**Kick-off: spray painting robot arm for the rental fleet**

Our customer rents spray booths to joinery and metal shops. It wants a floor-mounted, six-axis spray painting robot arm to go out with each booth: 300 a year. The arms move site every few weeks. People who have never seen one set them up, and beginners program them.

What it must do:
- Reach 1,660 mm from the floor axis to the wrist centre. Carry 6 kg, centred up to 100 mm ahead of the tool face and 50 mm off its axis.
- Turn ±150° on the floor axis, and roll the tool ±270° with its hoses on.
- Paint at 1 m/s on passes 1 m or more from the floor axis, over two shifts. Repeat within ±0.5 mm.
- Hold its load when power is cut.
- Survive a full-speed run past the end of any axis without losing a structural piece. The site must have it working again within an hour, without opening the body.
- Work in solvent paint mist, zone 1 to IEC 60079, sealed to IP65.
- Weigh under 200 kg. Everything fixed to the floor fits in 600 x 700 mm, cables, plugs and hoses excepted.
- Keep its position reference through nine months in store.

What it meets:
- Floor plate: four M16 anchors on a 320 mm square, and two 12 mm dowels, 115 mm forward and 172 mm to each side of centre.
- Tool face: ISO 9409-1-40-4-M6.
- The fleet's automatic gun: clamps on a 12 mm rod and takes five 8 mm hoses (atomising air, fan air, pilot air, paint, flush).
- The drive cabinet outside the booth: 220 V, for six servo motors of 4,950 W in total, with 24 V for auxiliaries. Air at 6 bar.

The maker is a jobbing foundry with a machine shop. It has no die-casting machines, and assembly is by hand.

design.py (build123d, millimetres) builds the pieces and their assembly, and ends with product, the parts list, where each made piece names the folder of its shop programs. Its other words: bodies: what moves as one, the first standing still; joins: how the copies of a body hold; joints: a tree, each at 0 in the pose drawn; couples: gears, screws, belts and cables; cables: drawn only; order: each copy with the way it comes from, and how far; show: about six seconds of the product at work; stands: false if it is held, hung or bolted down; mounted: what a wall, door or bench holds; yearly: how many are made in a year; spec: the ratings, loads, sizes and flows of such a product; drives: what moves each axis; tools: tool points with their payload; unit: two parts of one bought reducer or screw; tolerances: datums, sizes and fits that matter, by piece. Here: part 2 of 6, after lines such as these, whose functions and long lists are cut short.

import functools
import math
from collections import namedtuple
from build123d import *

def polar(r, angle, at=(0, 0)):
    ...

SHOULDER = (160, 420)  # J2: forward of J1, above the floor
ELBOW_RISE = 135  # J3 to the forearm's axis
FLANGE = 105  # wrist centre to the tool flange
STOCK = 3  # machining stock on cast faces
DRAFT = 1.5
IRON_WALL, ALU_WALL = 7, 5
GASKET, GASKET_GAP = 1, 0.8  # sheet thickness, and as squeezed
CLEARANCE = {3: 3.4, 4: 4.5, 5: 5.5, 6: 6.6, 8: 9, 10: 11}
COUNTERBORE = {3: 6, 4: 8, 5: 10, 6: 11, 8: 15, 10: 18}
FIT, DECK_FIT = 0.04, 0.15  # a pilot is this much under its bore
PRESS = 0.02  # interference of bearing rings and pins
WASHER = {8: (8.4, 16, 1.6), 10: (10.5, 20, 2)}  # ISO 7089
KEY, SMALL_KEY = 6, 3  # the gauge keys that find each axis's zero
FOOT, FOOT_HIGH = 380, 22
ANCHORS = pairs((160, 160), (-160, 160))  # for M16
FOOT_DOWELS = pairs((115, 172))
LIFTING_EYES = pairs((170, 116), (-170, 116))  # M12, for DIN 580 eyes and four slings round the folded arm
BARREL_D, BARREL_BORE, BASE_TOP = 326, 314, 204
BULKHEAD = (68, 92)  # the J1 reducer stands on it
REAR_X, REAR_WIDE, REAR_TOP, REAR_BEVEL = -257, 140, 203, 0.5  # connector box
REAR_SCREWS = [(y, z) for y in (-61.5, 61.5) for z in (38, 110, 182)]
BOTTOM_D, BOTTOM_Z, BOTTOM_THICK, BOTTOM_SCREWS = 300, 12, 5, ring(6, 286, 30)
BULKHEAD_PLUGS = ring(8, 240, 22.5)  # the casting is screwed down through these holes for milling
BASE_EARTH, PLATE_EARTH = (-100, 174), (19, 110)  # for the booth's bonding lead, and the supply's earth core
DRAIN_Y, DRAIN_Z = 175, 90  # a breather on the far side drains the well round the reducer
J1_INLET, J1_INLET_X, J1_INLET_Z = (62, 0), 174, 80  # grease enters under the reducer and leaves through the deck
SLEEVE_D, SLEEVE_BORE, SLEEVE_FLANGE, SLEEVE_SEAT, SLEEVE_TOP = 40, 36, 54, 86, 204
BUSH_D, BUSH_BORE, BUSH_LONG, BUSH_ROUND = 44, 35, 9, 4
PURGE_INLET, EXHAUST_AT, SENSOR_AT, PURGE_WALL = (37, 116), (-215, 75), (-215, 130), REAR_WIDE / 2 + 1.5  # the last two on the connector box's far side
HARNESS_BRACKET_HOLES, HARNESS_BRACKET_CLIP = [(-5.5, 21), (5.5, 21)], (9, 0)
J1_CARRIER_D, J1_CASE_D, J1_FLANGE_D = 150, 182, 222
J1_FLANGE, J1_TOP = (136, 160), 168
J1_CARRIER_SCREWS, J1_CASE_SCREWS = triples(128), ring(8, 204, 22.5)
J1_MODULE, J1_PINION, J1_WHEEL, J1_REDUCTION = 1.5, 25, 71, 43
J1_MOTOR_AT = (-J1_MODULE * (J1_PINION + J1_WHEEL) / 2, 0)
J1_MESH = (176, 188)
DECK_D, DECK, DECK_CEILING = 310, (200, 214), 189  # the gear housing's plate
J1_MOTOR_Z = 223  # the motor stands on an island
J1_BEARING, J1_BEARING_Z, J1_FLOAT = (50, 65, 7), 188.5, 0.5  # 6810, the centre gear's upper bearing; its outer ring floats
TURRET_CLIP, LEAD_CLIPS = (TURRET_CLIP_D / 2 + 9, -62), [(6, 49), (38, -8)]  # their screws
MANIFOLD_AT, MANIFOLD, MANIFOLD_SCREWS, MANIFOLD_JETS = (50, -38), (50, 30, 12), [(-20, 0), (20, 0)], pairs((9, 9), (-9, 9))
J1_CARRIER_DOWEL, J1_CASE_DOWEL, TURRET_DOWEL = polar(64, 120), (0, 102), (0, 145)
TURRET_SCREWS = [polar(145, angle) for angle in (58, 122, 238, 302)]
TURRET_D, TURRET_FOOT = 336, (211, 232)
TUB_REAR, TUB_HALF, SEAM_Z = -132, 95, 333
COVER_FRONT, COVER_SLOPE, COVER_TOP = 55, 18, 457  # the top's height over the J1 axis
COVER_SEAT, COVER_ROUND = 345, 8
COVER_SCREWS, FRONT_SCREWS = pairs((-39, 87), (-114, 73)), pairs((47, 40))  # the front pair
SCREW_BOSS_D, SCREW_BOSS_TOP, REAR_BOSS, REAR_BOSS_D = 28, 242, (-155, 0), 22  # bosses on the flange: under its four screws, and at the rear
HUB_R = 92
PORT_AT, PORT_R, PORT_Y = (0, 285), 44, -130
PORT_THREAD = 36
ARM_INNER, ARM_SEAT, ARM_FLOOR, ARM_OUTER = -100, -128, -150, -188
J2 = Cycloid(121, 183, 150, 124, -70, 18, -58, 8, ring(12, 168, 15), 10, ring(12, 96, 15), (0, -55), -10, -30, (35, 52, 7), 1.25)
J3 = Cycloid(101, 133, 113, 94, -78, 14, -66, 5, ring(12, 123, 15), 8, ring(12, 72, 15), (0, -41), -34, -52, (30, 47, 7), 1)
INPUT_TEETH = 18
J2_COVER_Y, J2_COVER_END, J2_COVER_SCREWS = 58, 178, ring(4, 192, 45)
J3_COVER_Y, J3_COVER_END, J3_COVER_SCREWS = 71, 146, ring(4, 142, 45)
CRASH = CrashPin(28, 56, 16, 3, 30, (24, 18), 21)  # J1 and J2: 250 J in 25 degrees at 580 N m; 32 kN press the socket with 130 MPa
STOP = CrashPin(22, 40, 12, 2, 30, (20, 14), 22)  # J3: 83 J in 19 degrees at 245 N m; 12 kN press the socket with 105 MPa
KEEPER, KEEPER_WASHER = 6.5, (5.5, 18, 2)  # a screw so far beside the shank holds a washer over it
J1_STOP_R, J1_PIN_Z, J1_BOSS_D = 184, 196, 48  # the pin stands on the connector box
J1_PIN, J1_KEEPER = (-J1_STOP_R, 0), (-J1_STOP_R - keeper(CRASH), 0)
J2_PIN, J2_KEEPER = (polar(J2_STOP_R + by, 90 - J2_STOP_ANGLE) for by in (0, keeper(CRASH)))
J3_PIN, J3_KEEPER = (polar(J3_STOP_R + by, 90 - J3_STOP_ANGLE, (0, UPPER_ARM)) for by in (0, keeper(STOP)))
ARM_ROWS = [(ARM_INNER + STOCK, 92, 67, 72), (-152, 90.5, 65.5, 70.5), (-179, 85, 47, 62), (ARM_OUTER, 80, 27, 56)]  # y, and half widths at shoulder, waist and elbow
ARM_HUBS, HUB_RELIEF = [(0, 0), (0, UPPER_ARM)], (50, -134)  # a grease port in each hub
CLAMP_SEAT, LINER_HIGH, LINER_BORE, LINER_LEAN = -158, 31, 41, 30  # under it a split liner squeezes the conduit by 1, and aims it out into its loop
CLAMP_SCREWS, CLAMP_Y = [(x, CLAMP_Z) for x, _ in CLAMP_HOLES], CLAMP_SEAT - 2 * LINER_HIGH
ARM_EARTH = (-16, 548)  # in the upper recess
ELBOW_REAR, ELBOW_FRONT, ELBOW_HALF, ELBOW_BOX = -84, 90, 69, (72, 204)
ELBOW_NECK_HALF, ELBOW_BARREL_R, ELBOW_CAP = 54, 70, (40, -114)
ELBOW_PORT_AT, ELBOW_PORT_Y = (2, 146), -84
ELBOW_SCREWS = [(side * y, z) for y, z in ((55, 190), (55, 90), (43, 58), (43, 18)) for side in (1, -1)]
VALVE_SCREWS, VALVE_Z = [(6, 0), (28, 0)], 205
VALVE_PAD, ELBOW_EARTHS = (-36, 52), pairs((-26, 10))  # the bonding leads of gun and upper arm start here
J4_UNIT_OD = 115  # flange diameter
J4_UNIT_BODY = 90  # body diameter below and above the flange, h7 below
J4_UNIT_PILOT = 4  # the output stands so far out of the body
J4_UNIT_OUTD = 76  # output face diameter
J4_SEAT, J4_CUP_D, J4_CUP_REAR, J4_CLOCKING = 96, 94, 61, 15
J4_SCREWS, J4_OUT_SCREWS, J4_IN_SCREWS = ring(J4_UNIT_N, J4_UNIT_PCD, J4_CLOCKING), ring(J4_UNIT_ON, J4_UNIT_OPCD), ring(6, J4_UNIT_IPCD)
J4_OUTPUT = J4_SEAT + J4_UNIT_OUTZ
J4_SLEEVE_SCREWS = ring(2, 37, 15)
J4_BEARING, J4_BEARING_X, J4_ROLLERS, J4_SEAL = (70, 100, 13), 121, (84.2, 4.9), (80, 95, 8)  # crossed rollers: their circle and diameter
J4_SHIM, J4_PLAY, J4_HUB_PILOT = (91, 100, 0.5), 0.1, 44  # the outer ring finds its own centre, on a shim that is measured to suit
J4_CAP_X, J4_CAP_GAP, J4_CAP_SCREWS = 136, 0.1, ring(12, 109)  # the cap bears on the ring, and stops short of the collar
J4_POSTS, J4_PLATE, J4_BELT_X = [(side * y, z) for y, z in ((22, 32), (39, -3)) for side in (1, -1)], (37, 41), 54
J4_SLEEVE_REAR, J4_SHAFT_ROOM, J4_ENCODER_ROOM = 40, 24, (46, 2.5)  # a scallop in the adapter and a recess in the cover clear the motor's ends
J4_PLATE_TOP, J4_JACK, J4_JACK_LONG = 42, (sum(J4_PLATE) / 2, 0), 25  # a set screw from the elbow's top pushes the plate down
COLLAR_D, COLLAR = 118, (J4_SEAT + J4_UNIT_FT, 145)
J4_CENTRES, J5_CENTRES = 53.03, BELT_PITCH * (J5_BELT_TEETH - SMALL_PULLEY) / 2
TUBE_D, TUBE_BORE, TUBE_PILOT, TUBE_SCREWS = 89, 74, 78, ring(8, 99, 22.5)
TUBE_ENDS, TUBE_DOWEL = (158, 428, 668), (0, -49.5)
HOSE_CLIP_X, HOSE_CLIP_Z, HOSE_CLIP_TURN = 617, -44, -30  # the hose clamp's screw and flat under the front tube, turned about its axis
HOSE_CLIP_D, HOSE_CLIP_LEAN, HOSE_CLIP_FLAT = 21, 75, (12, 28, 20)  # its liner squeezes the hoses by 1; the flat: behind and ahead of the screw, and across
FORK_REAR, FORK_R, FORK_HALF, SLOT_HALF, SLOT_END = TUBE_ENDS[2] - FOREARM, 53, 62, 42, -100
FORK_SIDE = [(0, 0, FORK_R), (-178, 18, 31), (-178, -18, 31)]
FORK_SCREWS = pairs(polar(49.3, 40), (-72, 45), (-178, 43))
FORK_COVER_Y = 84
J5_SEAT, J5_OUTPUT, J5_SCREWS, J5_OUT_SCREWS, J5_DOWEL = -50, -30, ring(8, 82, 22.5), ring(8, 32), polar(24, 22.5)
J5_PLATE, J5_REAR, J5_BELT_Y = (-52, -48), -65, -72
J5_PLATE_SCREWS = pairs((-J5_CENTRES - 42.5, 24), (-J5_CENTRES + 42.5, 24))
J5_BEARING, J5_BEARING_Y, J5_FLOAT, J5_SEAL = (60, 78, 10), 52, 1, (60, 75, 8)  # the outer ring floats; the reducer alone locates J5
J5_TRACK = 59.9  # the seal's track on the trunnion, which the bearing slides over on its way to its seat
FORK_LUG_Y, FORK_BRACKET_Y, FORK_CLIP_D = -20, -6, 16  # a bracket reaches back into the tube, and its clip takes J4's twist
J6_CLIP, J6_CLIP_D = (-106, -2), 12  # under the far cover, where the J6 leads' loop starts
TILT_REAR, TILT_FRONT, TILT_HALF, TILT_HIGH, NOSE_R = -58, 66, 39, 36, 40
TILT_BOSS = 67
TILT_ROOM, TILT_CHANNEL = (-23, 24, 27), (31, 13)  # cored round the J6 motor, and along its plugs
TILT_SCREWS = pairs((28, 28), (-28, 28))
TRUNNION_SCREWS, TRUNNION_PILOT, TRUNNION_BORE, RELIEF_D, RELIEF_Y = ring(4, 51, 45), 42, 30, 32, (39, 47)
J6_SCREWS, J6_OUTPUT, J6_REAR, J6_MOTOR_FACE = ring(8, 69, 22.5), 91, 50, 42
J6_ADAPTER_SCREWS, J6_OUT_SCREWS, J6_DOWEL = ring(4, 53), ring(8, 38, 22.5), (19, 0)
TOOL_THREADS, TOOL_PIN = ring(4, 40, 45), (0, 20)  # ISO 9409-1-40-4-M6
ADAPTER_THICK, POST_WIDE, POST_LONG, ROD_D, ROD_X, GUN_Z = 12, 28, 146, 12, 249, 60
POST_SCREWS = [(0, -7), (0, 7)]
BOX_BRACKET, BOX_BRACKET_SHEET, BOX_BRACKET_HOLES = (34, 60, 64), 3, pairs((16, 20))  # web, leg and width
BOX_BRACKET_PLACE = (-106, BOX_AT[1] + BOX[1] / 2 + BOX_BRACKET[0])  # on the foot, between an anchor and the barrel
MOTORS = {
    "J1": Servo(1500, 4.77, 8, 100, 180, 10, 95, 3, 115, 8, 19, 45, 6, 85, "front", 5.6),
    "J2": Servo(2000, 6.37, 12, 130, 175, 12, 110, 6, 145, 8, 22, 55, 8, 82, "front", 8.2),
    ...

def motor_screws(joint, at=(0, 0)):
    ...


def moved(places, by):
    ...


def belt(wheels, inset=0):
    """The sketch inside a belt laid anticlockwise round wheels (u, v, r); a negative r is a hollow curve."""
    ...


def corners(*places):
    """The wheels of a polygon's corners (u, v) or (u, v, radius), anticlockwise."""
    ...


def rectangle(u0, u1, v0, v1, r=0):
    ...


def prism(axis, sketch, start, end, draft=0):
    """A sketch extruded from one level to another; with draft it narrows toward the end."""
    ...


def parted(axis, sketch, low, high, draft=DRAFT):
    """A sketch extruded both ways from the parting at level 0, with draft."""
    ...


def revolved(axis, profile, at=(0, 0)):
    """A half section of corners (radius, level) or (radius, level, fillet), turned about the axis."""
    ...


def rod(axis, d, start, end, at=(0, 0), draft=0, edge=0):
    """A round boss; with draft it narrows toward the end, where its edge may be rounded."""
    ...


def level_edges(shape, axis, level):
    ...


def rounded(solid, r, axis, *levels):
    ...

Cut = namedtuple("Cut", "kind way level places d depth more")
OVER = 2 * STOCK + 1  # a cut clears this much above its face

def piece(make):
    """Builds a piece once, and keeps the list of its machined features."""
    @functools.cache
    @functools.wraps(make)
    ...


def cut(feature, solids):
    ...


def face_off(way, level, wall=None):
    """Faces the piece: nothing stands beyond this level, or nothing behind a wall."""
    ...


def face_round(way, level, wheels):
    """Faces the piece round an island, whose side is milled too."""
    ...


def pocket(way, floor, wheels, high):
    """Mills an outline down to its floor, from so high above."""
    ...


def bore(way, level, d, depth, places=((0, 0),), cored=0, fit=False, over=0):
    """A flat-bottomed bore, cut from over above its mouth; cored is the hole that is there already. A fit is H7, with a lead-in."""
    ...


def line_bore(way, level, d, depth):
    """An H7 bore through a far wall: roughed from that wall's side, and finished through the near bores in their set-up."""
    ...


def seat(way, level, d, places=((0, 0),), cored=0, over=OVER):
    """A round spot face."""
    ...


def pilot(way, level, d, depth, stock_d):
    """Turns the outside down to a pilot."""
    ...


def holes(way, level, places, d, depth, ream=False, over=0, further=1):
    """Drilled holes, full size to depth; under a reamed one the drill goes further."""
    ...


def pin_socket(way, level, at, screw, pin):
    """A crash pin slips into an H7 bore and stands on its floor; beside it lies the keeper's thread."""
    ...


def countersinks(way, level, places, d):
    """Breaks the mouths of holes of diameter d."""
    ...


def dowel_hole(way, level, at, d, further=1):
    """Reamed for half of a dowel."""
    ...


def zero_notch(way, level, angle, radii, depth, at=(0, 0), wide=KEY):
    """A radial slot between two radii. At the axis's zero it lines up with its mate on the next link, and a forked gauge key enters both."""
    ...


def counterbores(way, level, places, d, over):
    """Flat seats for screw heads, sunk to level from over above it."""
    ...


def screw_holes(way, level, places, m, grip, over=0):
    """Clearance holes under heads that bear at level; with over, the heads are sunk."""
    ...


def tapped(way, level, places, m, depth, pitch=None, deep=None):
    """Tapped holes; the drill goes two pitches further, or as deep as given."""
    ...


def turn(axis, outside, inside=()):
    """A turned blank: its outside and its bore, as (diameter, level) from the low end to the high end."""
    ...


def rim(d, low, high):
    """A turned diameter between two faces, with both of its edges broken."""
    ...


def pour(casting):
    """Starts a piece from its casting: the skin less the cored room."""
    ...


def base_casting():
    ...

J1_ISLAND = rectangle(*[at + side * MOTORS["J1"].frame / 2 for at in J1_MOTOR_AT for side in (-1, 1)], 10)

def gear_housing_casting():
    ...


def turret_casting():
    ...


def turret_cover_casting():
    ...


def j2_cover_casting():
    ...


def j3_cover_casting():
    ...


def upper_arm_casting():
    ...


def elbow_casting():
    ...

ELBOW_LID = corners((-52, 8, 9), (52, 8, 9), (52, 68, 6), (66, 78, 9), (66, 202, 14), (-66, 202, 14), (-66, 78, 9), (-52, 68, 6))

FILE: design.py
@functools.cache
def elbow_cover_casting():
    low, (cap_r, cap_x) = ELBOW_REAR - GASKET_GAP + STOCK, ELBOW_CAP
    with BuildPart() as skin:
        add(rounded(prism("X", belt(ELBOW_LID), low, ELBOW_REAR - 8, 2), 3, "X", ELBOW_REAR - 8))
        add(rounded(prism("X", belt(rectangle(-63, 63, 80, 199, 12)), ELBOW_REAR - 7, ELBOW_REAR - 13, 25), 3, "X", ELBOW_REAR - 13))
        add(revolved("X", [(0, ELBOW_REAR), (cap_r + 8, ELBOW_REAR), (cap_r + 8, ELBOW_REAR - 11), (cap_r + 2, ELBOW_REAR - 16, 8), (cap_r, cap_x, 10), (0, cap_x)], (0, ELBOW_RISE)))
    return skin.part, rod("X", 2 * (cap_r - ALU_WALL) + 5, low, cap_x + ALU_WALL, (0, ELBOW_RISE), 3.5, 6)


@functools.cache
def fork_casting():
    half, rear = FORK_HALF + STOCK, FORK_REAR - STOCK
    with BuildPart() as skin:
        add(prism("Y", belt(FORK_SIDE), -half - 1.4, half + 1.4))
        add(parted("Z", belt(rectangle(-260, 100, -half - 1.4, half + 1.4)), -60, 60), mode=Mode.INTERSECT)
        slot = belt(rectangle(SLOT_END, 100, -SLOT_HALF, SLOT_HALF, 10))
        add(parted("Z", slot, -60, 60, -DRAFT), mode=Mode.SUBTRACT)
        fillet([e for e in skin.edges() if SLOT_END - 3 < e.center().X and abs(e.center().Y) < SLOT_HALF + 3 and (abs(e.center().Z) > 40 or e.center().X > 20)], 4)
        add(revolved("X", [(0, rear - 3), (55, rear - 3), (56, FORK_REAR + 18, 6), (44, FORK_REAR + 52), (0, FORK_REAR + 52)]) & parted("Z", belt(rectangle(rear - 1.5, 0, -70, 70)), -60, 60))
    with BuildPart() as room:
        x = -J5_CENTRES
        add(prism("Y", belt(rectangle(x - 37.5, x + 34, -34, 34, 6)), -half - 1.4, half + 1.4))
        add(prism("Y", belt(rectangle(x - 44, x, -16, 16, 5)), -half - 1.4, half + 1.4))  # passes the motor's plugs and the J6 leads
        add(rounded(prism("Y", belt(rectangle(x - 52, x + 42, -42, 42, 24)), J5_PLATE[1] + 10, 53), 6, "Y", J5_PLATE[1] + 10, 53))
        add(rod("X", 70, rear - 3, x) & prism("Z", belt(rectangle(rear - 9, 0, FORK_LUG_Y, 40)), -40, 40))
        add([rod("Y", 62, side * (SLOT_HALF - 4), side * (half + 1.4)) for side in (1, -1)])
    return skin.part, room.part


FORK_CROWN = [(0, 0, 35), (-112, 115, -80), (-178, 18, 28), (-178, -18, 28), (-112, -115, -80)]  # a rib over the belt, which spreads to the full height behind
FORK_HOLLOW, FORK_RECESS = 8, (80, 67)  # inside the rib's outline; round the reducer's back


@functools.cache
def fork_cover_casting():
    low = FORK_HALF + GASKET_GAP - STOCK
    with BuildPart() as skin:
        plate = prism("Y", belt(FORK_SIDE, 0.3), low, 72, 2)
        add(rounded(plate, 6, "Y", 72))
        add(rounded(prism("Y", belt(FORK_CROWN), 70, FORK_COVER_Y, 25), 5, "Y", FORK_COVER_Y))
    with BuildPart() as room:
        add(rounded(prism("Y", belt(FORK_CROWN, FORK_HOLLOW), low, FORK_COVER_Y - 4, 4), 2, "Y", FORK_COVER_Y - 4))
        add(rod("Y", FORK_RECESS[0], low, FORK_RECESS[1], draft=4, edge=2))
    return skin.part, room.part


TILT_WINDOW = corners(*[(y, side * z, r) for side in (-1, 1) for y, z, r in ((TILT_ROOM[0], TILT_ROOM[2], 7), (TILT_ROOM[1], TILT_ROOM[2], 7), (TILT_ROOM[1], TILT_CHANNEL[1] + 2, 2), (*TILT_CHANNEL, 4))[::-side]])


@functools.cache
def tilting_body_casting():
    rear, front, side = TILT_REAR - STOCK, TILT_FRONT + STOCK, TILT_HALF + STOCK
    with BuildPart() as skin:
        form = parted("Z", belt(corners((rear - 1, -38), (40, -38, 14), (40, 38, 14), (rear - 1, 38))), -TILT_HIGH, TILT_HIGH)
        add(form.fillet(9, [e for z in (-TILT_HIGH, TILT_HIGH) for e in level_edges(form, "Z", z) if e.center().X > rear + 2]))
        add(revolved("X", [(0, 20), (30, 20), (NOSE_R, 42, 10), (NOSE_R, front), (0, front + 1.5)]))
        add(rod("Y", TILT_BOSS, -side - 1, side + 1) & parted("Z", belt(rectangle(-50, 50, -side - 1, side + 1)), -40, 40))
    with BuildPart() as room:
        add(prism("X", belt(TILT_WINDOW), rear - 1, 32))
        add(revolved("X", [(0, 24), (22, 24), (28, 32), (28, front + 1.5), (0, front + 1.5)]))
        add(rod("Y", TRUNNION_PILOT - 2 * STOCK, 0, side + 1))
    return skin.part, room.part


# ================================================================ Machined castings

@piece
def make_base():
    low, high = BULKHEAD
    with BuildPart() as base:
        pour(base_casting())
        tapped("+Z", low + 18, BULKHEAD_PLUGS, 10, 13)
        tapped("+Z", FOOT_HIGH, [BASE_EARTH, *[(BOX_BRACKET_PLACE[0] + v, BOX_BRACKET_PLACE[1] - u) for u, v in BOX_BRACKET_HOLES]], 8, 15)
        tapped("+Z", FOOT_HIGH, LIFTING_EYES, 12, FOOT_HIGH + 4)
        face_off("-Z", 0)
        bore("-Z", 0, BOTTOM_D + 2, BOTTOM_Z, cored=268)
        tapped("-Z", BOTTOM_Z, BOTTOM_SCREWS, 5, 8)
        holes("-Z", 0, ANCHORS, 18, FOOT_HIGH + 1)
        holes("-Z", 0, FOOT_DOWELS, 12, FOOT_HIGH + 1, ream=True)
        countersinks("+Z", FOOT_HIGH, ANCHORS, 18)
        countersinks("+Z", FOOT_HIGH, LIFTING_EYES + FOOT_DOWELS, 12)
        face_off("+Z", BASE_TOP)
        seat("+Z", high + 4, 170, cored=140)
        bore("+Z", high + 4, J1_CARRIER_D, 4, cored=44, fit=True)
        bore("+Z", high, SLEEVE_FLANGE, high - SLEEVE_SEAT, cored=44, fit=True)
        tapped("+Z", high, J1_CARRIER_SCREWS, 10, 18.5)
        dowel_hole("+Z", high, J1_CARRIER_DOWEL, 6)
        holes("+Z", high, [J1_INLET], 11, high - J1_INLET_Z + 4)
        tapped("+X", J1_INLET_X, [(0, J1_INLET_Z)], 12, 16, deep=J1_INLET_X - J1_INLET[0])
        tapped("+Y", DRAIN_Y, [(0, DRAIN_Z)], 12, 24, pitch=1.5)
        seat("+Z", J1_PIN_Z, CRASH.shank + 4, [J1_PIN], over=BASE_TOP - J1_PIN_Z)
        counterbores("+Z", J1_PIN_Z, [J1_KEEPER], KEEPER_WASHER[1] + 2, BASE_TOP - J1_PIN_Z)
        pin_socket("+Z", J1_PIN_Z, J1_PIN, J1_KEEPER, CRASH)
        zero_notch("+Z", BASE_TOP, 90, (DRAIN_Y + 2, BARREL_D / 2 + 5), 4)
        face_off("-X", REAR_X)
        tapped("-X", REAR_X, REAR_SCREWS, 5, 11)
        tapped("+Y", PURGE_WALL, [EXHAUST_AT], 20, 14, pitch=1.5)
        tapped("+Y", PURGE_WALL, [SENSOR_AT], 10, 13, pitch=1)
    return base.part


J1_GREASE, J2_GREASE, J3_GREASE = (27, 50), (SHOULDER[0], -43), (-59, -8)
J1_SEAL, J1_SEAL_Z = (SLEEVE_D, 52, 7), J1_BEARING_Z + J1_BEARING[2] + J1_FLOAT
J1_CASE_HEADS = DECK[1] - 13


@piece
def make_gear_housing():
    motor, (low, top) = MOTORS["J1"], DECK
    with BuildPart() as housing:
        pour(gear_housing_casting())
        face_off("-Z", J1_FLANGE[1])
        bore("-Z", J1_FLANGE[1], J1_CASE_D, DECK_CEILING - J1_FLANGE[1], fit=True)
        bore("-Z", DECK_CEILING, J1_BEARING[1], J1_SEAL_Z - DECK_CEILING, fit=True)
        bore("-Z", J1_SEAL_Z, J1_SEAL[1], J1_SEAL[2], fit=True)
        bore("-Z", J1_SEAL_Z + J1_SEAL[2], SLEEVE_D + 2, top + STOCK + 0.5 - J1_SEAL_Z - J1_SEAL[2])  # the top's set-up is centred on this hole
        dowel_hole("-Z", J1_FLANGE[1], J1_CASE_DOWEL, 6)
        face_off("+Z", J1_MOTOR_Z)
        face_round("+Z", top, J1_ISLAND)
        pilot("+Z", top, DECK_D - DECK_FIT, top - low + 1, DECK_D + 2 * STOCK + 1)
        bore("+Z", J1_MOTOR_Z, motor.pilot, motor.pilot_high + 1, [J1_MOTOR_AT], fit=True)
        bore("+Z", J1_MOTOR_Z - motor.pilot_high - 1, 44, J1_MOTOR_Z - J1_MESH[0] - 1, [J1_MOTOR_AT])
        bore("+Z", top, BUSH_D, BUSH_LONG, cored=SLEEVE_D + 2)
        counterbores("+Z", J1_CASE_HEADS, J1_CASE_SCREWS, COUNTERBORE[8], J1_MOTOR_Z + STOCK - J1_CASE_HEADS)
        holes("-Z", J1_FLANGE[1], J1_CASE_SCREWS, CLEARANCE[8], J1_CASE_HEADS - J1_FLANGE[1] + 1)
        tapped("+Z", J1_MOTOR_Z, motor_screws("J1", J1_MOTOR_AT), 8, 13)
        tapped("+Z", top, [J1_GREASE], 8, 28)  # outlet
        tapped("+Z", top, [TURRET_CLIP, *LEAD_CLIPS], 5, 11)
        tapped("+Z", top, moved(MANIFOLD_SCREWS, MANIFOLD_AT), 4, 10)
        dowel_hole("+Z", top, TURRET_DOWEL, 6)
        tapped("+Z", top, TURRET_SCREWS, 10, 17)
    return housing.part


def cycloid_seat(joint, at):
    """The reducer's side of a joint housing: flange seat, pilot bore, grease room and seal."""
    seat("-Y", joint.seat, joint.flange_d + 7, [at], cored=joint.case_d - 2 * STOCK - 2)
    bore("-Y", joint.seat, joint.case_d, joint.rear - joint.seat + 2, [at], cored=joint.case_d - 2 * STOCK - 2, fit=True)
    seat("-Y", joint.wall, joint.case_d - 12, [at], cored=24, over=STOCK + 3)
    bore("-Y", joint.wall, joint.seal[1], joint.seal[2] + 0.5, [at], cored=24, fit=True)
    tapped("-Y", joint.seat, moved(joint.case_screws, at), joint.case_m, 2 * joint.case_m + 3)


def motor_seat(joint, at, motor):
    """The motor's side: flange seat, pilot bore and the hole for the input gear."""
    seat("+Y", joint.motor_face, motor.circle + 23, [at], cored=24, over=STOCK + 3)
    bore("+Y", joint.motor_face, motor.pilot, motor.pilot_high + 1, [at], cored=24, fit=True)
    bore("+Y", joint.motor_face - motor.pilot_high - 1, joint.seal[0] + 3, 9, [at], cored=24)


def conduit_port(level, at, wall):
    seat("-Y", level, 74, [at], cored=26)
    tapped("-Y", level, [at], PORT_THREAD, wall + 4, pitch=1.5)


TURRET_HEADS = SCREW_BOSS_TOP - 3
J2_ZERO, J3_ZERO = 0, 60  # where the zero notches lie, from forward toward up
J2_GREASE_Z, J3_GREASE_X = SHOULDER[1] + HUB_R - 1, -ELBOW_BARREL_R + 3


@piece
def make_turret():
    with BuildPart() as turret:
        pour(turret_casting())
        face_off("-Z", TURRET_FOOT[0])
        bore("-Z", TURRET_FOOT[0], DECK_D, DECK[1] - TURRET_FOOT[0], cored=170, fit=True)
        dowel_hole("-Z", DECK[1], TURRET_DOWEL, 6)
        zero_notch("-Z", TURRET_FOOT[0], 90, (TURRET_D / 2 + 4, TURRET_D / 2 - 2), 4)
        face_off("+Z", SEAM_Z, wall=COVER_FRONT + 1.5)
        tapped("+Z", SEAM_Z, COVER_SCREWS + FRONT_SCREWS, 6, 14)
        holes("-Z", DECK[1], TURRET_SCREWS, CLEARANCE[10], SCREW_BOSS_TOP - DECK[1] + 2)
        counterbores("+Z", TURRET_HEADS, TURRET_SCREWS, COUNTERBORE[10], OVER)
        counterbores("+Z", J2_GREASE_Z, [J2_GREASE], 16, OVER)
        tapped("+Z", J2_GREASE_Z, [J2_GREASE], 8, 26)
        cycloid_seat(J2, SHOULDER)
        zero_notch("-Y", J2.seat, J2_ZERO, (HUB_R + 5, HUB_R), 6, SHOULDER)
        conduit_port(PORT_Y, PORT_AT, 16)
        seat("+Y", J2_COVER_Y, 216, [SHOULDER], cored=168)
        motor_seat(J2, SHOULDER, MOTORS["J2"])
        tapped("+Y", J2.motor_face, motor_screws("J2", SHOULDER), 8, 15)
        tapped("+Y", J2_COVER_Y, moved(J2_COVER_SCREWS, SHOULDER), 5, 12)
    return turret.part


@piece
def make_turret_cover():
    with BuildPart() as cover:
        pour(turret_cover_casting())
        face_off("-Z", SEAM_Z + GASKET_GAP)
        holes("-Z", SEAM_Z + GASKET_GAP, COVER_SCREWS + FRONT_SCREWS, CLEARANCE[6], COVER_SEAT - SEAM_Z + 2)
        counterbores("+Z", COVER_SEAT, COVER_SCREWS + FRONT_SCREWS, COUNTERBORE[6], 3)
    return cover.part


def motor_cover(casting, start, ears, m, heads):
    pour(casting)
    face_off("-Y", start + GASKET_GAP)
    holes("-Y", start + GASKET_GAP, ears, CLEARANCE[m], heads - start + 3)
    counterbores("+Y", heads, ears, COUNTERBORE[m], 4)


J2_COVER_HEADS, J3_COVER_HEADS = J2_COVER_Y + 11, J3_COVER_Y + 11

@piece
def make_j2_motor_cover():
    with BuildPart() as cover:
        motor_cover(j2_cover_casting(), J2_COVER_Y, J2_COVER_SCREWS, 5, J2_COVER_HEADS)
    return cover.part


@piece
def make_j3_motor_cover():
    with BuildPart() as cover:
        motor_cover(j3_cover_casting(), J3_COVER_Y, J3_COVER_SCREWS, 4, J3_COVER_HEADS)
    return cover.part


def hub_seat(joint):
    """Where the hardened washers lie: 30 kN a screw at J2 and 19 kN at J3 press the casting with 140 MPa."""
    return ARM_FLOOR + joint.out_m + 2


def hub_heads(joint):
    return hub_seat(joint) - WASHER[joint.out_m][2]


@piece
def make_upper_arm():
    with BuildPart() as arm:
        pour(upper_arm_casting())
        face_off("+Y", ARM_INNER)
        for joint, at in zip((J2, J3), ARM_HUBS):
            bore("+Y", ARM_INNER, joint.case_d + 4, ARM_INNER - ARM_SEAT - 4, [at], cored=HUB_RELIEF[0] - 6)
            bore("+Y", ARM_SEAT + 4, joint.carrier_d, 4, [at], cored=HUB_RELIEF[0] - 6, fit=True)
            counterbores("-Y", hub_seat(joint), moved(joint.out_screws, at), WASHER[joint.out_m][1] + 1, joint.out_m + 3)
            screw_holes("-Y", hub_seat(joint), moved(joint.out_screws, at), joint.out_m, ARM_SEAT - hub_seat(joint))
            dowel_hole("+Y", ARM_SEAT, *moved([joint.dowel], at), 6)
        for angle, r, at in zip((J2_ZERO, J3_ZERO), ARM_ROWS[0][1::2], ARM_HUBS):
            zero_notch("+Y", ARM_INNER, angle, (r + 4, r - 1), 6, at)
        pin_socket("+Y", ARM_INNER, J2_PIN, J2_KEEPER, CRASH)
        pin_socket("+Y", ARM_INNER, J3_PIN, J3_KEEPER, STOP)
        tapped("-Y", ARM_FLOOR, [ARM_EARTH], 4, 9)
        tapped("-Y", ARM_FLOOR, ARM_HUBS, 8, HUB_RELIEF[1] - ARM_FLOOR + 3)
        counterbores("-Y", CLAMP_SEAT, CLAMP_SCREWS, 19, 3)
        tapped("-Y", CLAMP_SEAT, CLAMP_SCREWS, 5, 18)
    return arm.part


@piece
def make_elbow_housing():
    nose = (0, ELBOW_RISE)
    with BuildPart() as elbow:
        pour(elbow_casting())
        face_off("+Y", J3_COVER_Y)
        motor_seat(J3, (0, 0), MOTORS["J3"])
        tapped("+Y", J3.motor_face, motor_screws("J3"), 6, 13.5)
        tapped("+Y", J3_COVER_Y, J3_COVER_SCREWS, 4, 12)
        cycloid_seat(J3, (0, 0))
        zero_notch("-Y", J3.seat, J3_ZERO, (ELBOW_BARREL_R + 3, ELBOW_BARREL_R - 1), 6)
        conduit_port(ELBOW_PORT_Y, ELBOW_PORT_AT, 21)
        face_off("+X", ELBOW_FRONT)
        bore("+X", ELBOW_FRONT, J4_CUP_D, 20, [nose], cored=J4_CUP_D - 2 * STOCK, fit=True)
        tapped("+X", ELBOW_FRONT, moved(J4_SCREWS, nose), 4, 13)
        face_off("-X", ELBOW_REAR)
        tapped("-X", ELBOW_REAR, ELBOW_SCREWS, 4, 11)
        counterbores("-X", J3_GREASE_X, [J3_GREASE], 14, 4)
        tapped("-X", J3_GREASE_X, [J3_GREASE], 8, 19)
        face_off("+Z", VALVE_Z)
        tapped("+Z", VALVE_Z, VALVE_SCREWS, 5, 12)
        tapped("+Z", VALVE_Z, ELBOW_EARTHS, 4, 9)
        tapped("+Z", VALVE_Z, [J4_JACK], 6, 19)
    return elbow.part


ELBOW_HEADS, FORK_HEADS = ELBOW_REAR - 6.5, FORK_HALF + 6


@piece
def make_elbow_cover():
    with BuildPart() as cover:
        pour(elbow_cover_casting())
        face_off("+X", ELBOW_REAR - GASKET_GAP)
        bore("+X", ELBOW_REAR - GASKET_GAP, *J4_ENCODER_ROOM, [(0, ELBOW_RISE - J4_CENTRES)])
        screw_holes("-X", ELBOW_HEADS, ELBOW_SCREWS, 4, ELBOW_REAR - ELBOW_HEADS, over=7)
    return cover.part


J5_BODY_D, J5_FLANGE_D, J5_OUT_D, FORK_LUG_X = 72, 90, 60, FORK_REAR + 4
J5_PLATE_OUTLINE = rectangle(-J5_CENTRES - 49.5, -J5_CENTRES + 49.5, -31, 31, 7)


@piece
def make_wrist_fork():
    floor = J5_BEARING_Y - J5_FLOAT
    with BuildPart() as fork:
        pour(fork_casting())
        face_off("-X", FORK_REAR)
        bore("-X", FORK_REAR, TUBE_PILOT, FORK_LUG_X - FORK_REAR, cored=-2 * FORK_LUG_Y - 2, fit=True)
        tapped("-X", FORK_LUG_X, [(FORK_BRACKET_Y - v, u) for u, v in HARNESS_BRACKET_HOLES], 4, 10)
        tapped("-X", FORK_REAR, TUBE_SCREWS, 5, 13)
        dowel_hole("-X", FORK_REAR, TUBE_DOWEL, 4)
        face_off("-Y", -FORK_HALF)
        bore("-Y", -FORK_HALF, J5_FLANGE_D + 1, FORK_HALF + J5_SEAT, cored=62)
        tapped("-Y", J5_SEAT, J5_SCREWS, 3, 9)
        pocket("-Y", J5_PLATE[1], rectangle(-J5_CENTRES - 51.5, -J5_CENTRES + 51.5, -32, 32, 7), FORK_HALF + J5_PLATE[1])
        tapped("-Y", J5_PLATE[1], J5_PLATE_SCREWS, 4, 8, deep=12)
        tapped("-Y", -FORK_HALF, FORK_SCREWS, 3, 7.5)
        face_off("+Y", FORK_HALF)
        bore("+Y", FORK_HALF, J5_BEARING[1], FORK_HALF - floor, cored=62, fit=True)
        bore("+Y", floor, J5_SEAL[1], floor - SLOT_HALF + 1, cored=62, fit=True)
        line_bore("+Y", 2 - SLOT_HALF, J5_BODY_D, 3 - SLOT_HALF - J5_SEAT)
        zero_notch("+Y", FORK_HALF, 0, (FORK_R + 4, FORK_R + 1), FORK_HALF - SLOT_HALF)
        tapped("+Y", FORK_HALF, FORK_SCREWS, 3, 7.5)
        tapped("+Y", FORK_HALF, [J6_CLIP], 5, 10)
    return fork.part


@piece
def make_fork_cover():
    with BuildPart() as cover:
        pour(fork_cover_casting())
        face_off("-Y", FORK_HALF + GASKET_GAP)
        screw_holes("+Y", FORK_HEADS, FORK_SCREWS, 3, FORK_HEADS - FORK_HALF, over=FORK_COVER_Y - FORK_HEADS)
    return cover.part


J5_OUT_HEADS, J6_BODY_D, J6_FLANGE_D, J6_FLANGE_X = -25, 62, 76, 73


@piece
def make_tilting_body():
    with BuildPart() as body:
        pour(tilting_body_casting())
        face_off("+X", TILT_FRONT)
        bore("+X", TILT_FRONT, J6_BODY_D, TILT_FRONT - J6_MOTOR_FACE + 2, cored=56, fit=True)
        tapped("+X", TILT_FRONT, J6_SCREWS, 3, 9)
        face_off("-X", TILT_REAR)
        tapped("-X", TILT_REAR, TILT_SCREWS, 3, 8)
        seat("-Y", -TILT_HALF, TILT_BOSS + 3)
        bore("-Y", -TILT_HALF, J5_OUT_D, TILT_HALF + J5_OUTPUT, fit=True)
        holes("-Y", J5_OUTPUT, J5_OUT_SCREWS, CLEARANCE[4], 13)
        dowel_hole("-Y", J5_OUTPUT, J5_DOWEL, 4, further=4)  # the drill goes through the wall; the reamed seat's end keeps the pin out of the motor's room
        holes("-Y", J5_OUTPUT, [(0, 0)], 12, 9, ream=True)  # the trunnion's seat is centred on this hole
        seat("+Y", TILT_HALF, TILT_BOSS + 3, cored=TRUNNION_PILOT - 2 * STOCK)
        bore("+Y", TILT_HALF, TRUNNION_PILOT, 17, cored=TRUNNION_PILOT - 2 * STOCK, fit=True)
        counterbores("+Y", J5_OUT_HEADS, J5_OUT_SCREWS, COUNTERBORE[4], 5)
        tapped("+Y", TILT_HALF, TRUNNION_SCREWS, 3, 8)
        zero_notch("+Y", NOSE_R, 0, (TILT_FRONT - 6, FORK_R + 1), 2.5)
    return body.part


# ================================================================ Turned and milled pieces

@piece
def make_j1_sleeve():
    """Lines the J1 reducer's bore for the harness."""
    flange, top = SLEEVE_FLANGE + 0.07, BULKHEAD[1] - 0.3
    with BuildPart() as sleeve:
        turn("Z", [(flange - 1, SLEEVE_SEAT), (flange, SLEEVE_SEAT + 0.5), (flange, top), (SLEEVE_D, top), (SLEEVE_D, SLEEVE_TOP - 3), (SLEEVE_D - 1.6, SLEEVE_TOP)],
             [(SLEEVE_BORE + 4, SLEEVE_SEAT), (SLEEVE_BORE, SLEEVE_SEAT + 2), (SLEEVE_BORE, SLEEVE_TOP - 1.5), (SLEEVE_BORE + 0.8, SLEEVE_TOP)])
    return sleeve.part


@piece
def make_j1_bush():
    """Turns with the deck."""
    d, low, top = BUSH_D + 0.08, DECK[1] - BUSH_LONG, DECK[1]
    with BuildPart() as bush:
        turn("Z", [(d - 1, low), (d, low + 0.5), (d, top)], [(BUSH_BORE + 2, low), (BUSH_BORE, low + 2), (BUSH_BORE, top)])
        fillet(min(level_edges(bush.part, "Z", top), key=lambda e: e.length), BUSH_ROUND)
    return bush.part


def gear_outline(module, teeth, backlash=0.08):
    """Involute teeth of 20 degrees; one tooth points along x."""
    pitch, edges = module * teeth / 2, []
    base, root, tip = pitch * math.cos(math.radians(20)), pitch - 1.25 * module, pitch + module
    involute = lambda r: math.sqrt(max(r * r / base / base - 1, 0)) - math.acos(min(base / r, 1))
    half = lambda r: math.degrees((math.pi * module / 2 - backlash) / 2 / pitch + involute(pitch) - involute(r))
    low = max(base, root)
    for k in range(teeth):
        on = lambda r, side, k=k: Vector(polar(r, 360 * k / teeth + side * half(r)))
        for side in (-1, 1):
            edges.append(Edge.make_three_point_arc(on(low, side), on((low + tip) / 2, side), on(tip, side)))
            if low > root:
                edges.append(Edge.make_line(on(root, side), on(low, side)))
        edges += [Edge.make_line(on(tip, -1), on(tip, 1)), Edge.make_line(on(root, 1), on(root, -1, k + 1))]
    return Face(Wire(edges))


def hobbed(module, teeth, low, high):
    """Cuts the tooth gaps."""
    gaps = belt(rectangle(-99, 99, -99, 99)) - gear_outline(module, teeth)
    cut(Cut("hob", "+Z", low, [], module, high - low, dict(teeth=teeth)), [prism("Z", gaps.face(), low, high)])


def key_top(motor, play=0):
    """From the axis to the back of a DIN 6885 key."""
    return motor.shaft / 2 + {3: 1.2, 5: 2, 6: 2.5, 8: 3}[motor.key] + play


def keyway(motor, low, high):
    cut(Cut("keyway", "+Z", low, [], motor.key, high - low, dict(to=key_top(motor, 0.3))), [prism("Z", belt(rectangle(0, key_top(motor, 0.3), -motor.key / 2, motor.key / 2)), low, high)])


PINION = (4, J1_MOTOR_Z - J1_MESH[1], J1_MOTOR_Z - J1_MESH[0])  # from the motor's face: hub, teeth, end


@piece
def make_j1_pinion():
    motor, (hub, teeth, end), tip = MOTORS["J1"], PINION, J1_MODULE * (J1_PINION + 2)
    with BuildPart() as pinion:
        turn("Z", [(29, hub), (30, hub + 0.5), (30, teeth), (tip, teeth), (tip, end)], [(motor.shaft + 1, hub), (motor.shaft, hub + 0.5), (motor.shaft, end)])
        keyway(motor, hub, end)
        hobbed(J1_MODULE, J1_PINION, teeth, end)
    return pinion.part


KEY_RELIEF = 4


def input_levels(motor):
    """From the motor's face: the sleeve's mouth and end, the teeth's start and end."""
    sleeve = motor.shaft_long + 5
    return motor.pilot_high + 1, sleeve, sleeve + 18, sleeve + 29


def input_gear(joint, motor, m):
    """A keyed sleeve on which the lip seal runs, and the sun gear of the reducer's first stage."""
    (mouth, sleeve, teeth, end), d = input_levels(motor), joint.seal[0]
    neck, tip = joint.module * (INPUT_TEETH - 3), joint.module * (INPUT_TEETH + 2)
    turn("Z", [(d - 1, mouth), (d, mouth + 0.5), (d, sleeve - 3), (d - 2.4, sleeve), (neck, sleeve), (neck, teeth), (tip, teeth), (tip, end)],
         [(motor.shaft + 1, mouth), (motor.shaft, mouth + 0.5), (motor.shaft, motor.shaft_long), (CLEARANCE[m], motor.shaft_long), (CLEARANCE[m], end)])
    relief = math.ceil(2 * key_top(motor, 0.8))  # the slotting tool runs out into this groove
    cut(Cut("relief", "-Z", motor.shaft_long, [], relief, KEY_RELIEF, {}), [rod("Z", relief, motor.shaft_long - KEY_RELIEF, motor.shaft_long)])
    keyway(motor, mouth, motor.shaft_long - KEY_RELIEF / 2)
    hobbed(joint.module, INPUT_TEETH, teeth, end)


@piece
def make_j2_input_gear():
    with BuildPart() as gear:
        input_gear(J2, MOTORS["J2"], 6)
    return gear.part


@piece
def make_j3_input_gear():
    with BuildPart() as gear:
        input_gear(J3, MOTORS["J3"], 5)
    return gear.part


def stepped_pin(pin):
    """The shank's face lies on z = 0. Only the neck can bend, so the shank slips out after a crash."""
    d = pin.shank - FIT
    turn("Z", [(d - 2, -pin.deep), (d, 1 - pin.deep), (d, -0.5), (d - 1, 0), (pin.neck, 0), (pin.neck, pin.long - 1), (pin.neck - 2, pin.long)])
    fillet(min(edges().filter_by_position(Axis.Z, 0, 0), key=lambda e: e.length), pin.fillet)
    tapped("+Z", pin.long, [(0, 0)], 5, 7)


@piece
def make_stop_pin():
    """J3's stop."""
    with BuildPart() as pin:
        stepped_pin(STOP)
    return pin.part


@piece
def make_crash_pin():
    """The stop of J1 and of J2."""
    with BuildPart() as pin:
        stepped_pin(CRASH)
    return pin.part


@piece
def make_j4_adapter():
    """A cup round the J4 reducer that carries the motor's posts."""
    cup, floor = J4_CUP_D - FIT, J4_CUP_REAR + 7
    with BuildPart() as adapter:
        turn("X", [(cup - 2, J4_CUP_REAR), (cup, J4_CUP_REAR + 1), (cup, ELBOW_FRONT), *rim(COLLAR_D, ELBOW_FRONT, J4_SEAT)],
             [(62, J4_CUP_REAR), (62, floor), (J4_UNIT_BODY, floor), (J4_UNIT_BODY, J4_SEAT - 0.5), (J4_UNIT_BODY + 1, J4_SEAT)])
        holes("+X", J4_SEAT, J4_SCREWS, CLEARANCE[4], 7)
        tapped("-X", J4_CUP_REAR, J4_POSTS, 4, 8.5)
        bore("-X", J4_CUP_REAR, J4_SHAFT_ROOM, floor - J4_CUP_REAR + 0.5, [(0, -J4_CENTRES)])
    return adapter.part


COLLAR_HEADS, J4_CAP_HEADS, J4_BEARING_FRONT = COLLAR[0] + 9, COLLAR[1] - 3.5, J4_BEARING_X + J4_BEARING[2]
J4_BORE, J4_SHOULDER = J4_BEARING[1] + J4_PLAY, J4_BEARING_X - J4_SHIM[2]


@piece
def make_j4_collar():
    """Centres on the reducer's flange, H7, and carries the forearm's crossed roller bearing, which takes over half of its tilt."""
    rear, front, lip = COLLAR[0], J4_CAP_X - J4_CAP_GAP, J4_SEAT + 0.5
    with BuildPart() as collar:
        turn("X", [(COLLAR_D, lip), (COLLAR_D, front)],
             [(J4_UNIT_OD + 0.6, lip), (J4_UNIT_OD, lip + 0.5), (J4_UNIT_OD, rear), (J4_SHIM[0], rear), (J4_SHIM[0], J4_SHOULDER), (J4_BORE, J4_SHOULDER), (J4_BORE, front - 0.5), (J4_BORE + 1, front)])
        screw_holes("+X", COLLAR_HEADS, J4_SCREWS, 4, COLLAR_HEADS - rear, over=front - COLLAR_HEADS)
        tapped("+X", front, J4_CAP_SCREWS, 3, 12)
    return collar.part


J4_ZERO = 105  # between two screws


@piece
def make_j4_bearing_cap():
    """Clamps the bearing's split outer ring, and holds the lip seal."""
    front, spigot, seal = COLLAR[1], J4_BORE - FIT, J4_SEAL[1]
    with BuildPart() as cap:
        turn("X", [(spigot - 1, J4_BEARING_FRONT), (spigot, J4_BEARING_FRONT + 0.5), (spigot, J4_CAP_X), (COLLAR_D, J4_CAP_X), (COLLAR_D, front - 0.5), (COLLAR_D - 1, front)],
             [(88, J4_BEARING_FRONT), (88, front - J4_SEAL[2]), (seal, front - J4_SEAL[2]), (seal, front - 0.5), (seal + 1, front)])
        screw_holes("+X", J4_CAP_HEADS, J4_CAP_SCREWS, 3, J4_CAP_HEADS - J4_CAP_X, over=front - J4_CAP_HEADS)
        zero_notch("+X", front, J4_ZERO, (COLLAR_D / 2 + 3, COLLAR_D / 2 - 3), 6)
    return cap.part


@piece
def make_j4_output_ring():
    """Centres on the reducer's output, H7, and is the bearing's journal."""
    d, rear, front = J4_BEARING[0] + PRESS, J4_OUTPUT - J4_UNIT_PILOT + 1, J4_BEARING_FRONT - 0.3
    with BuildPart() as journal:
        turn("X", [(81, rear), (82, rear + 0.5), (82, J4_BEARING_X), (d, J4_BEARING_X), (d, front - 1), (d - 1, front)],
             [(J4_UNIT_OUTD + 1, rear), (J4_UNIT_OUTD + FIT, rear + 0.5), (J4_UNIT_OUTD + FIT, J4_OUTPUT), (J4_HUB_PILOT, J4_OUTPUT), (J4_HUB_PILOT, front - 0.5), (J4_HUB_PILOT + 1, front)])
        holes("+X", front, J4_OUT_SCREWS, CLEARANCE[4], front - J4_OUTPUT + 1)
    return journal.part


HUB_HEADS, J4_SLEEVE_D, TUBE_FLANGE = J4_OUTPUT + 25, 27, 10


@piece
def make_j4_hub():
    """Centres in the output ring; its screws clamp the bearing's inner ring between the two."""
    d, shoulder, face, track, back = J4_HUB_PILOT - FIT, J4_BEARING_FRONT, TUBE_ENDS[0], J4_SEAL[0], COLLAR[1] + 1
    with BuildPart() as hub:
        turn("X", [(d - 2, shoulder - 12), (d, shoulder - 11), (d, shoulder), (track - 2, shoulder), (track, shoulder + 2), (track, back), *rim(112, back, face), (TUBE_PILOT - FIT, face), (TUBE_PILOT - FIT, face + 2.5), (TUBE_PILOT - 1, face + 3)],
             [(J4_SLEEVE_D, shoulder - 12), (J4_SLEEVE_D, face + 2.5), (J4_SLEEVE_D + 1, face + 3)])
        screw_holes("+X", HUB_HEADS, J4_OUT_SCREWS, 4, HUB_HEADS - shoulder, over=face + 3 - HUB_HEADS)
        tapped("+X", face, TUBE_SCREWS, 5, 14)
        tapped("+X", face + 3, J4_SLEEVE_SCREWS, 3, 8)
        dowel_hole("+X", face, TUBE_DOWEL, 4)
        zero_notch("+X", face, J4_ZERO, (COLLAR_D / 2 + 1, COLLAR_D / 2 - 3), face - back + 0.5)
    return hub.part


@piece
def make_j4_sleeve():
    """Keeps the wrist's cables off the reducer's spinning shaft."""
    rear, seat_x, d = J4_SLEEVE_REAR, TUBE_ENDS[0] + 3, J4_SLEEVE_D - 0.1
    with BuildPart() as sleeve:
        turn("X", [(25.6, rear), (26.4, rear + 1), (26.4, seat_x - 21), (d, seat_x - 20), (d, seat_x), (46, seat_x), (46, seat_x + 4)], [(22, rear), (22, seat_x + 2.5), (25, seat_x + 4)])
        screw_holes("+X", seat_x + 4, J4_SLEEVE_SCREWS, 3, 4)
    return sleeve.part


def forearm_tube(long, rear_d, front_d):
    """Flanged at both ends: a recess behind, a spigot in front."""
    spigot, t = TUBE_PILOT - FIT, TUBE_FLANGE
    turn("X", [(rear_d - 2, 0), (rear_d, 1), (rear_d, t - 1), (rear_d - 2, t), (TUBE_D + 1, t), (TUBE_D, t + 0.5), (TUBE_D, long - t - 0.5), (TUBE_D + 1, long - t), (front_d - 2, long - t),
               (front_d, long - t + 1), (front_d, long - 1), (front_d - 2, long), (spigot, long), (spigot, long + 2.5), (spigot - 1, long + 3)],
         [(TUBE_PILOT + 1, 0), (TUBE_PILOT, 0.5), (TUBE_PILOT, 4), (TUBE_BORE, 4), (TUBE_BORE, long + 3)])
    holes("-X", 0, TUBE_SCREWS, CLEARANCE[5], t + 1)
    dowel_hole("-X", 0, TUBE_DOWEL, 4)
    dowel_hole("+X", long, TUBE_DOWEL, 4)


@piece
def make_rear_tube():
    long = TUBE_ENDS[1] - TUBE_ENDS[0]
    with BuildPart() as tube:
        forearm_tube(long, 112, 116)
        tapped("+X", long, TUBE_SCREWS, 5, TUBE_FLANGE + 2)
    return tube.part


@piece
def make_front_tube():
    long = TUBE_ENDS[2] - TUBE_ENDS[1]
    with BuildPart() as tube:
        forearm_tube(long, 116, 110)
        holes("+X", long, TUBE_SCREWS, CLEARANCE[5], TUBE_FLANGE + 1)
        x, (behind, ahead, wide) = HOSE_CLIP_X - TUBE_ENDS[1], HOSE_CLIP_FLAT
        with Locations(Rot(HOSE_CLIP_TURN, 0, 0)):
            pocket("-Z", HOSE_CLIP_Z, rectangle(x - behind, x + ahead, -wide / 2, wide / 2, 4.5), 1)
            tapped("-Z", HOSE_CLIP_Z, [(x, 0)], 5, 9)
    return tube.part


TRUNNION_HEADS = TILT_HALF + 14


@piece
def make_j5_trunnion():
    """The hollow journal in the far cheek."""
    d, end, spigot = J5_BEARING[0] + PRESS, J5_BEARING_Y + J5_BEARING[2], TRUNNION_PILOT - FIT
    with BuildPart() as trunnion:
        turn("Y", [(spigot - 1, TILT_HALF - 5), (spigot, TILT_HALF - 4.5), (spigot, TILT_HALF), (d - 2, TILT_HALF), (J5_TRACK, TILT_HALF + 3), (J5_TRACK, J5_BEARING_Y - 1),
                   (d, J5_BEARING_Y), (d, end), (64, end), (64, end + 2)],
             [(TRUNNION_BORE + 4, TILT_HALF - 5), (TRUNNION_BORE, TILT_HALF - 3), (TRUNNION_BORE, end - 10), (TRUNNION_BORE + 10, end + 2)])
        screw_holes("+Y", TRUNNION_HEADS, TRUNNION_SCREWS, 3, TRUNNION_HEADS - TILT_HALF, over=end + 2 - TRUNNION_HEADS)
    return trunnion.part


J6_ADAPTER_HEADS = J6_MOTOR_FACE + 3.5


@piece
def make_j6_adapter():
    """Centres the J6 motor on its reducer."""
    motor = MOTORS["J6"]
    with BuildPart() as adapter:
        turn("X", [(60, J6_MOTOR_FACE), (61, J6_MOTOR_FACE + 0.5), (61, J6_REAR), (38 - FIT, J6_REAR), (38 - FIT, J6_REAR + 1.5), (37, J6_REAR + 2)],
             [(motor.pilot + 1, J6_MOTOR_FACE), (motor.pilot, J6_MOTOR_FACE + 0.5), (motor.pilot, J6_REAR + 2)])
        screw_holes("-X", J6_ADAPTER_HEADS, J6_ADAPTER_SCREWS, 3, J6_REAR - J6_ADAPTER_HEADS, over=J6_ADAPTER_HEADS - J6_MOTOR_FACE)
        tapped("-X", J6_MOTOR_FACE, motor_screws("J6"), 3, 9)
    return adapter.part


NOSE_HEADS, NOSE_END, J6_SEAL = J6_FLANGE_X + 6, 97, (50, 60, 5)


@piece
def make_nose_cap():
    lip, seal_x = TILT_FRONT + 0.5, NOSE_END - J6_SEAL[2]
    with BuildPart() as cap:
        turn("X", [(2 * NOSE_R, lip), (2 * NOSE_R, NOSE_HEADS + 3), (70, NOSE_HEADS + 6), (68, NOSE_END - 1), (66, NOSE_END)],
             [(J6_FLANGE_D + 0.4, lip), (J6_FLANGE_D + 0.4, J6_FLANGE_X), (57, J6_FLANGE_X), (56, J6_FLANGE_X + 0.5), (56, seal_x), (J6_SEAL[1], seal_x), (J6_SEAL[1], NOSE_END - 0.5), (J6_SEAL[1] + 1, NOSE_END)])
        screw_holes("+X", NOSE_HEADS, J6_SCREWS, 3, NOSE_HEADS - J6_FLANGE_X, over=NOSE_END - NOSE_HEADS)
        zero_notch("+X", NOSE_END, 270, (37, 33), 3, wide=SMALL_KEY)
    return cap.part


TOOL_HEADS = FLANGE - 5


@piece
def make_tool_flange():
    """ISO 9409-1-40-4-M6: 50 h8 outside, 25 H7 recess, 6 H7 pin hole."""
    with BuildPart() as flange:
        turn("X", [(48.6, J6_OUTPUT), (49.98, J6_OUTPUT + 1.5), (49.98, FLANGE - 0.5), (49, FLANGE)],
             [(21, J6_OUTPUT), (20, J6_OUTPUT + 0.5), (20, FLANGE - 6), (25, FLANGE - 6), (25, FLANGE - 0.5), (26, FLANGE)])
        screw_holes("+X", TOOL_HEADS, J6_OUT_SCREWS, 3, TOOL_HEADS - J6_OUTPUT, over=FLANGE - TOOL_HEADS)
        tapped("+X", FLANGE, TOOL_THREADS, 6, 10)
        holes("+X", FLANGE, [TOOL_PIN], 6, 8, ream=True)
        holes("+X", FLANGE, [J6_DOWEL], 4, FLANGE - J6_OUTPUT + 1, ream=True)
        zero_notch("+X", FLANGE, 270, (27, 24.5), 6, wide=SMALL_KEY)
    return flange.part


POST_X = FLANGE + ADAPTER_THICK


@piece
def make_gun_adapter():
    with BuildPart() as adapter:
        turn("X", [(24, FLANGE - 4), (25 - FIT, FLANGE - 3.5), (25 - FIT, FLANGE), (55, FLANGE), (56, FLANGE + 0.5), (56, POST_X - 1), (54, POST_X)])
        screw_holes("+X", POST_X - 6.5, TOOL_THREADS, 6, ADAPTER_THICK - 6.5, over=6.5)
        screw_holes("-X", FLANGE + 3, POST_SCREWS, 4, ADAPTER_THICK - 3, over=7)
        holes("-X", FLANGE, [TOOL_PIN], 6.1, 6)
    return adapter.part


POST_SECTION = corners(*[polar(POST_WIDE / 2 / math.cos(math.radians(22.5)), 22.5 + 45 * k) for k in range(8)])


@piece
def make_gun_post():
    """Square bar with its edges taken off, so that a key reaches the flange screws."""
    with BuildPart() as post:
        add(prism("X", belt(POST_SECTION), POST_X, POST_X + POST_LONG))
        face_off("-X", POST_X)
        face_off("+X", POST_X + POST_LONG)
        tapped("-X", POST_X, POST_SCREWS, 4, 13)
        holes("+Z", POST_WIDE / 2, [(ROD_X, 0)], ROD_D + 0.1, POST_WIDE + 1)
        tapped("+X", POST_X + POST_LONG, [(0, 0)], 6, 10)
    return post.part


ROD_ENDS = (-28, GUN_Z + 19)


@piece
def make_gun_rod():
    (low, high), d = ROD_ENDS, ROD_D
    with BuildPart() as bar:
        turn("Z", [(d - 2, low), (d, low + 1), (d, high - 1), (d - 2, high)])
    return bar.part


CAP_OUTLINE, CAP_THICK = rectangle(-36, 36, -35, 35, 9), 8
CAP_X = TILT_REAR - GASKET_GAP


@piece
def make_wrist_cap():
    with BuildPart() as cap:
        add(prism("X", belt(CAP_OUTLINE), CAP_X, CAP_X - CAP_THICK))
        fillet(level_edges(cap.part, "X", CAP_X - CAP_THICK), 3)
        face_off("-X", CAP_X - CAP_THICK)
        face_off("+X", CAP_X)
        screw_holes("-X", CAP_X - 4.5, TILT_SCREWS, 3, 4.5, over=CAP_THICK - 4.5)
    return cap.part

# ================================================================ Sheet pieces, flat on XY

def plate(outline, thick, windows=(), round_holes=()):
    """A flat blank: its outline less windows and holes, given as (places, d)."""
    add(prism("Z", outline, 0, thick))
    openings = [*windows, *[Pos(*at) * Face(Wire.make_circle(d / 2)) for places, d in round_holes for at in places]]
    if openings:
        add([prism("Z", opening, -1, thick + 1) for opening in openings], mode=Mode.SUBTRACT)


def disc(d, at=(0, 0)):
    return Pos(*at) * Face(Wire.make_circle(d / 2))


def slot(at, along, d):
    return belt([(at[0] - along[0], at[1] - along[1], d / 2), (at[0] + along[0], at[1] + along[1], d / 2)])


@piece
def make_bottom_plate():
    with BuildPart() as bottom:
        plate(disc(BOTTOM_D), BOTTOM_THICK, round_holes=[(BOTTOM_SCREWS, CLEARANCE[5])])
    return bottom.part


@piece
def make_bottom_gasket():
    with BuildPart() as gasket:
        plate(disc(BOTTOM_D), GASKET, [disc(270)], [(BOTTOM_SCREWS, 6)])
    return gasket.part


def centred(size, r, at=(0, 0)):
    return belt(rectangle(at[0] - size[0] / 2, at[0] + size[0] / 2, at[1] - size[1] / 2, at[1] + size[1] / 2, r))
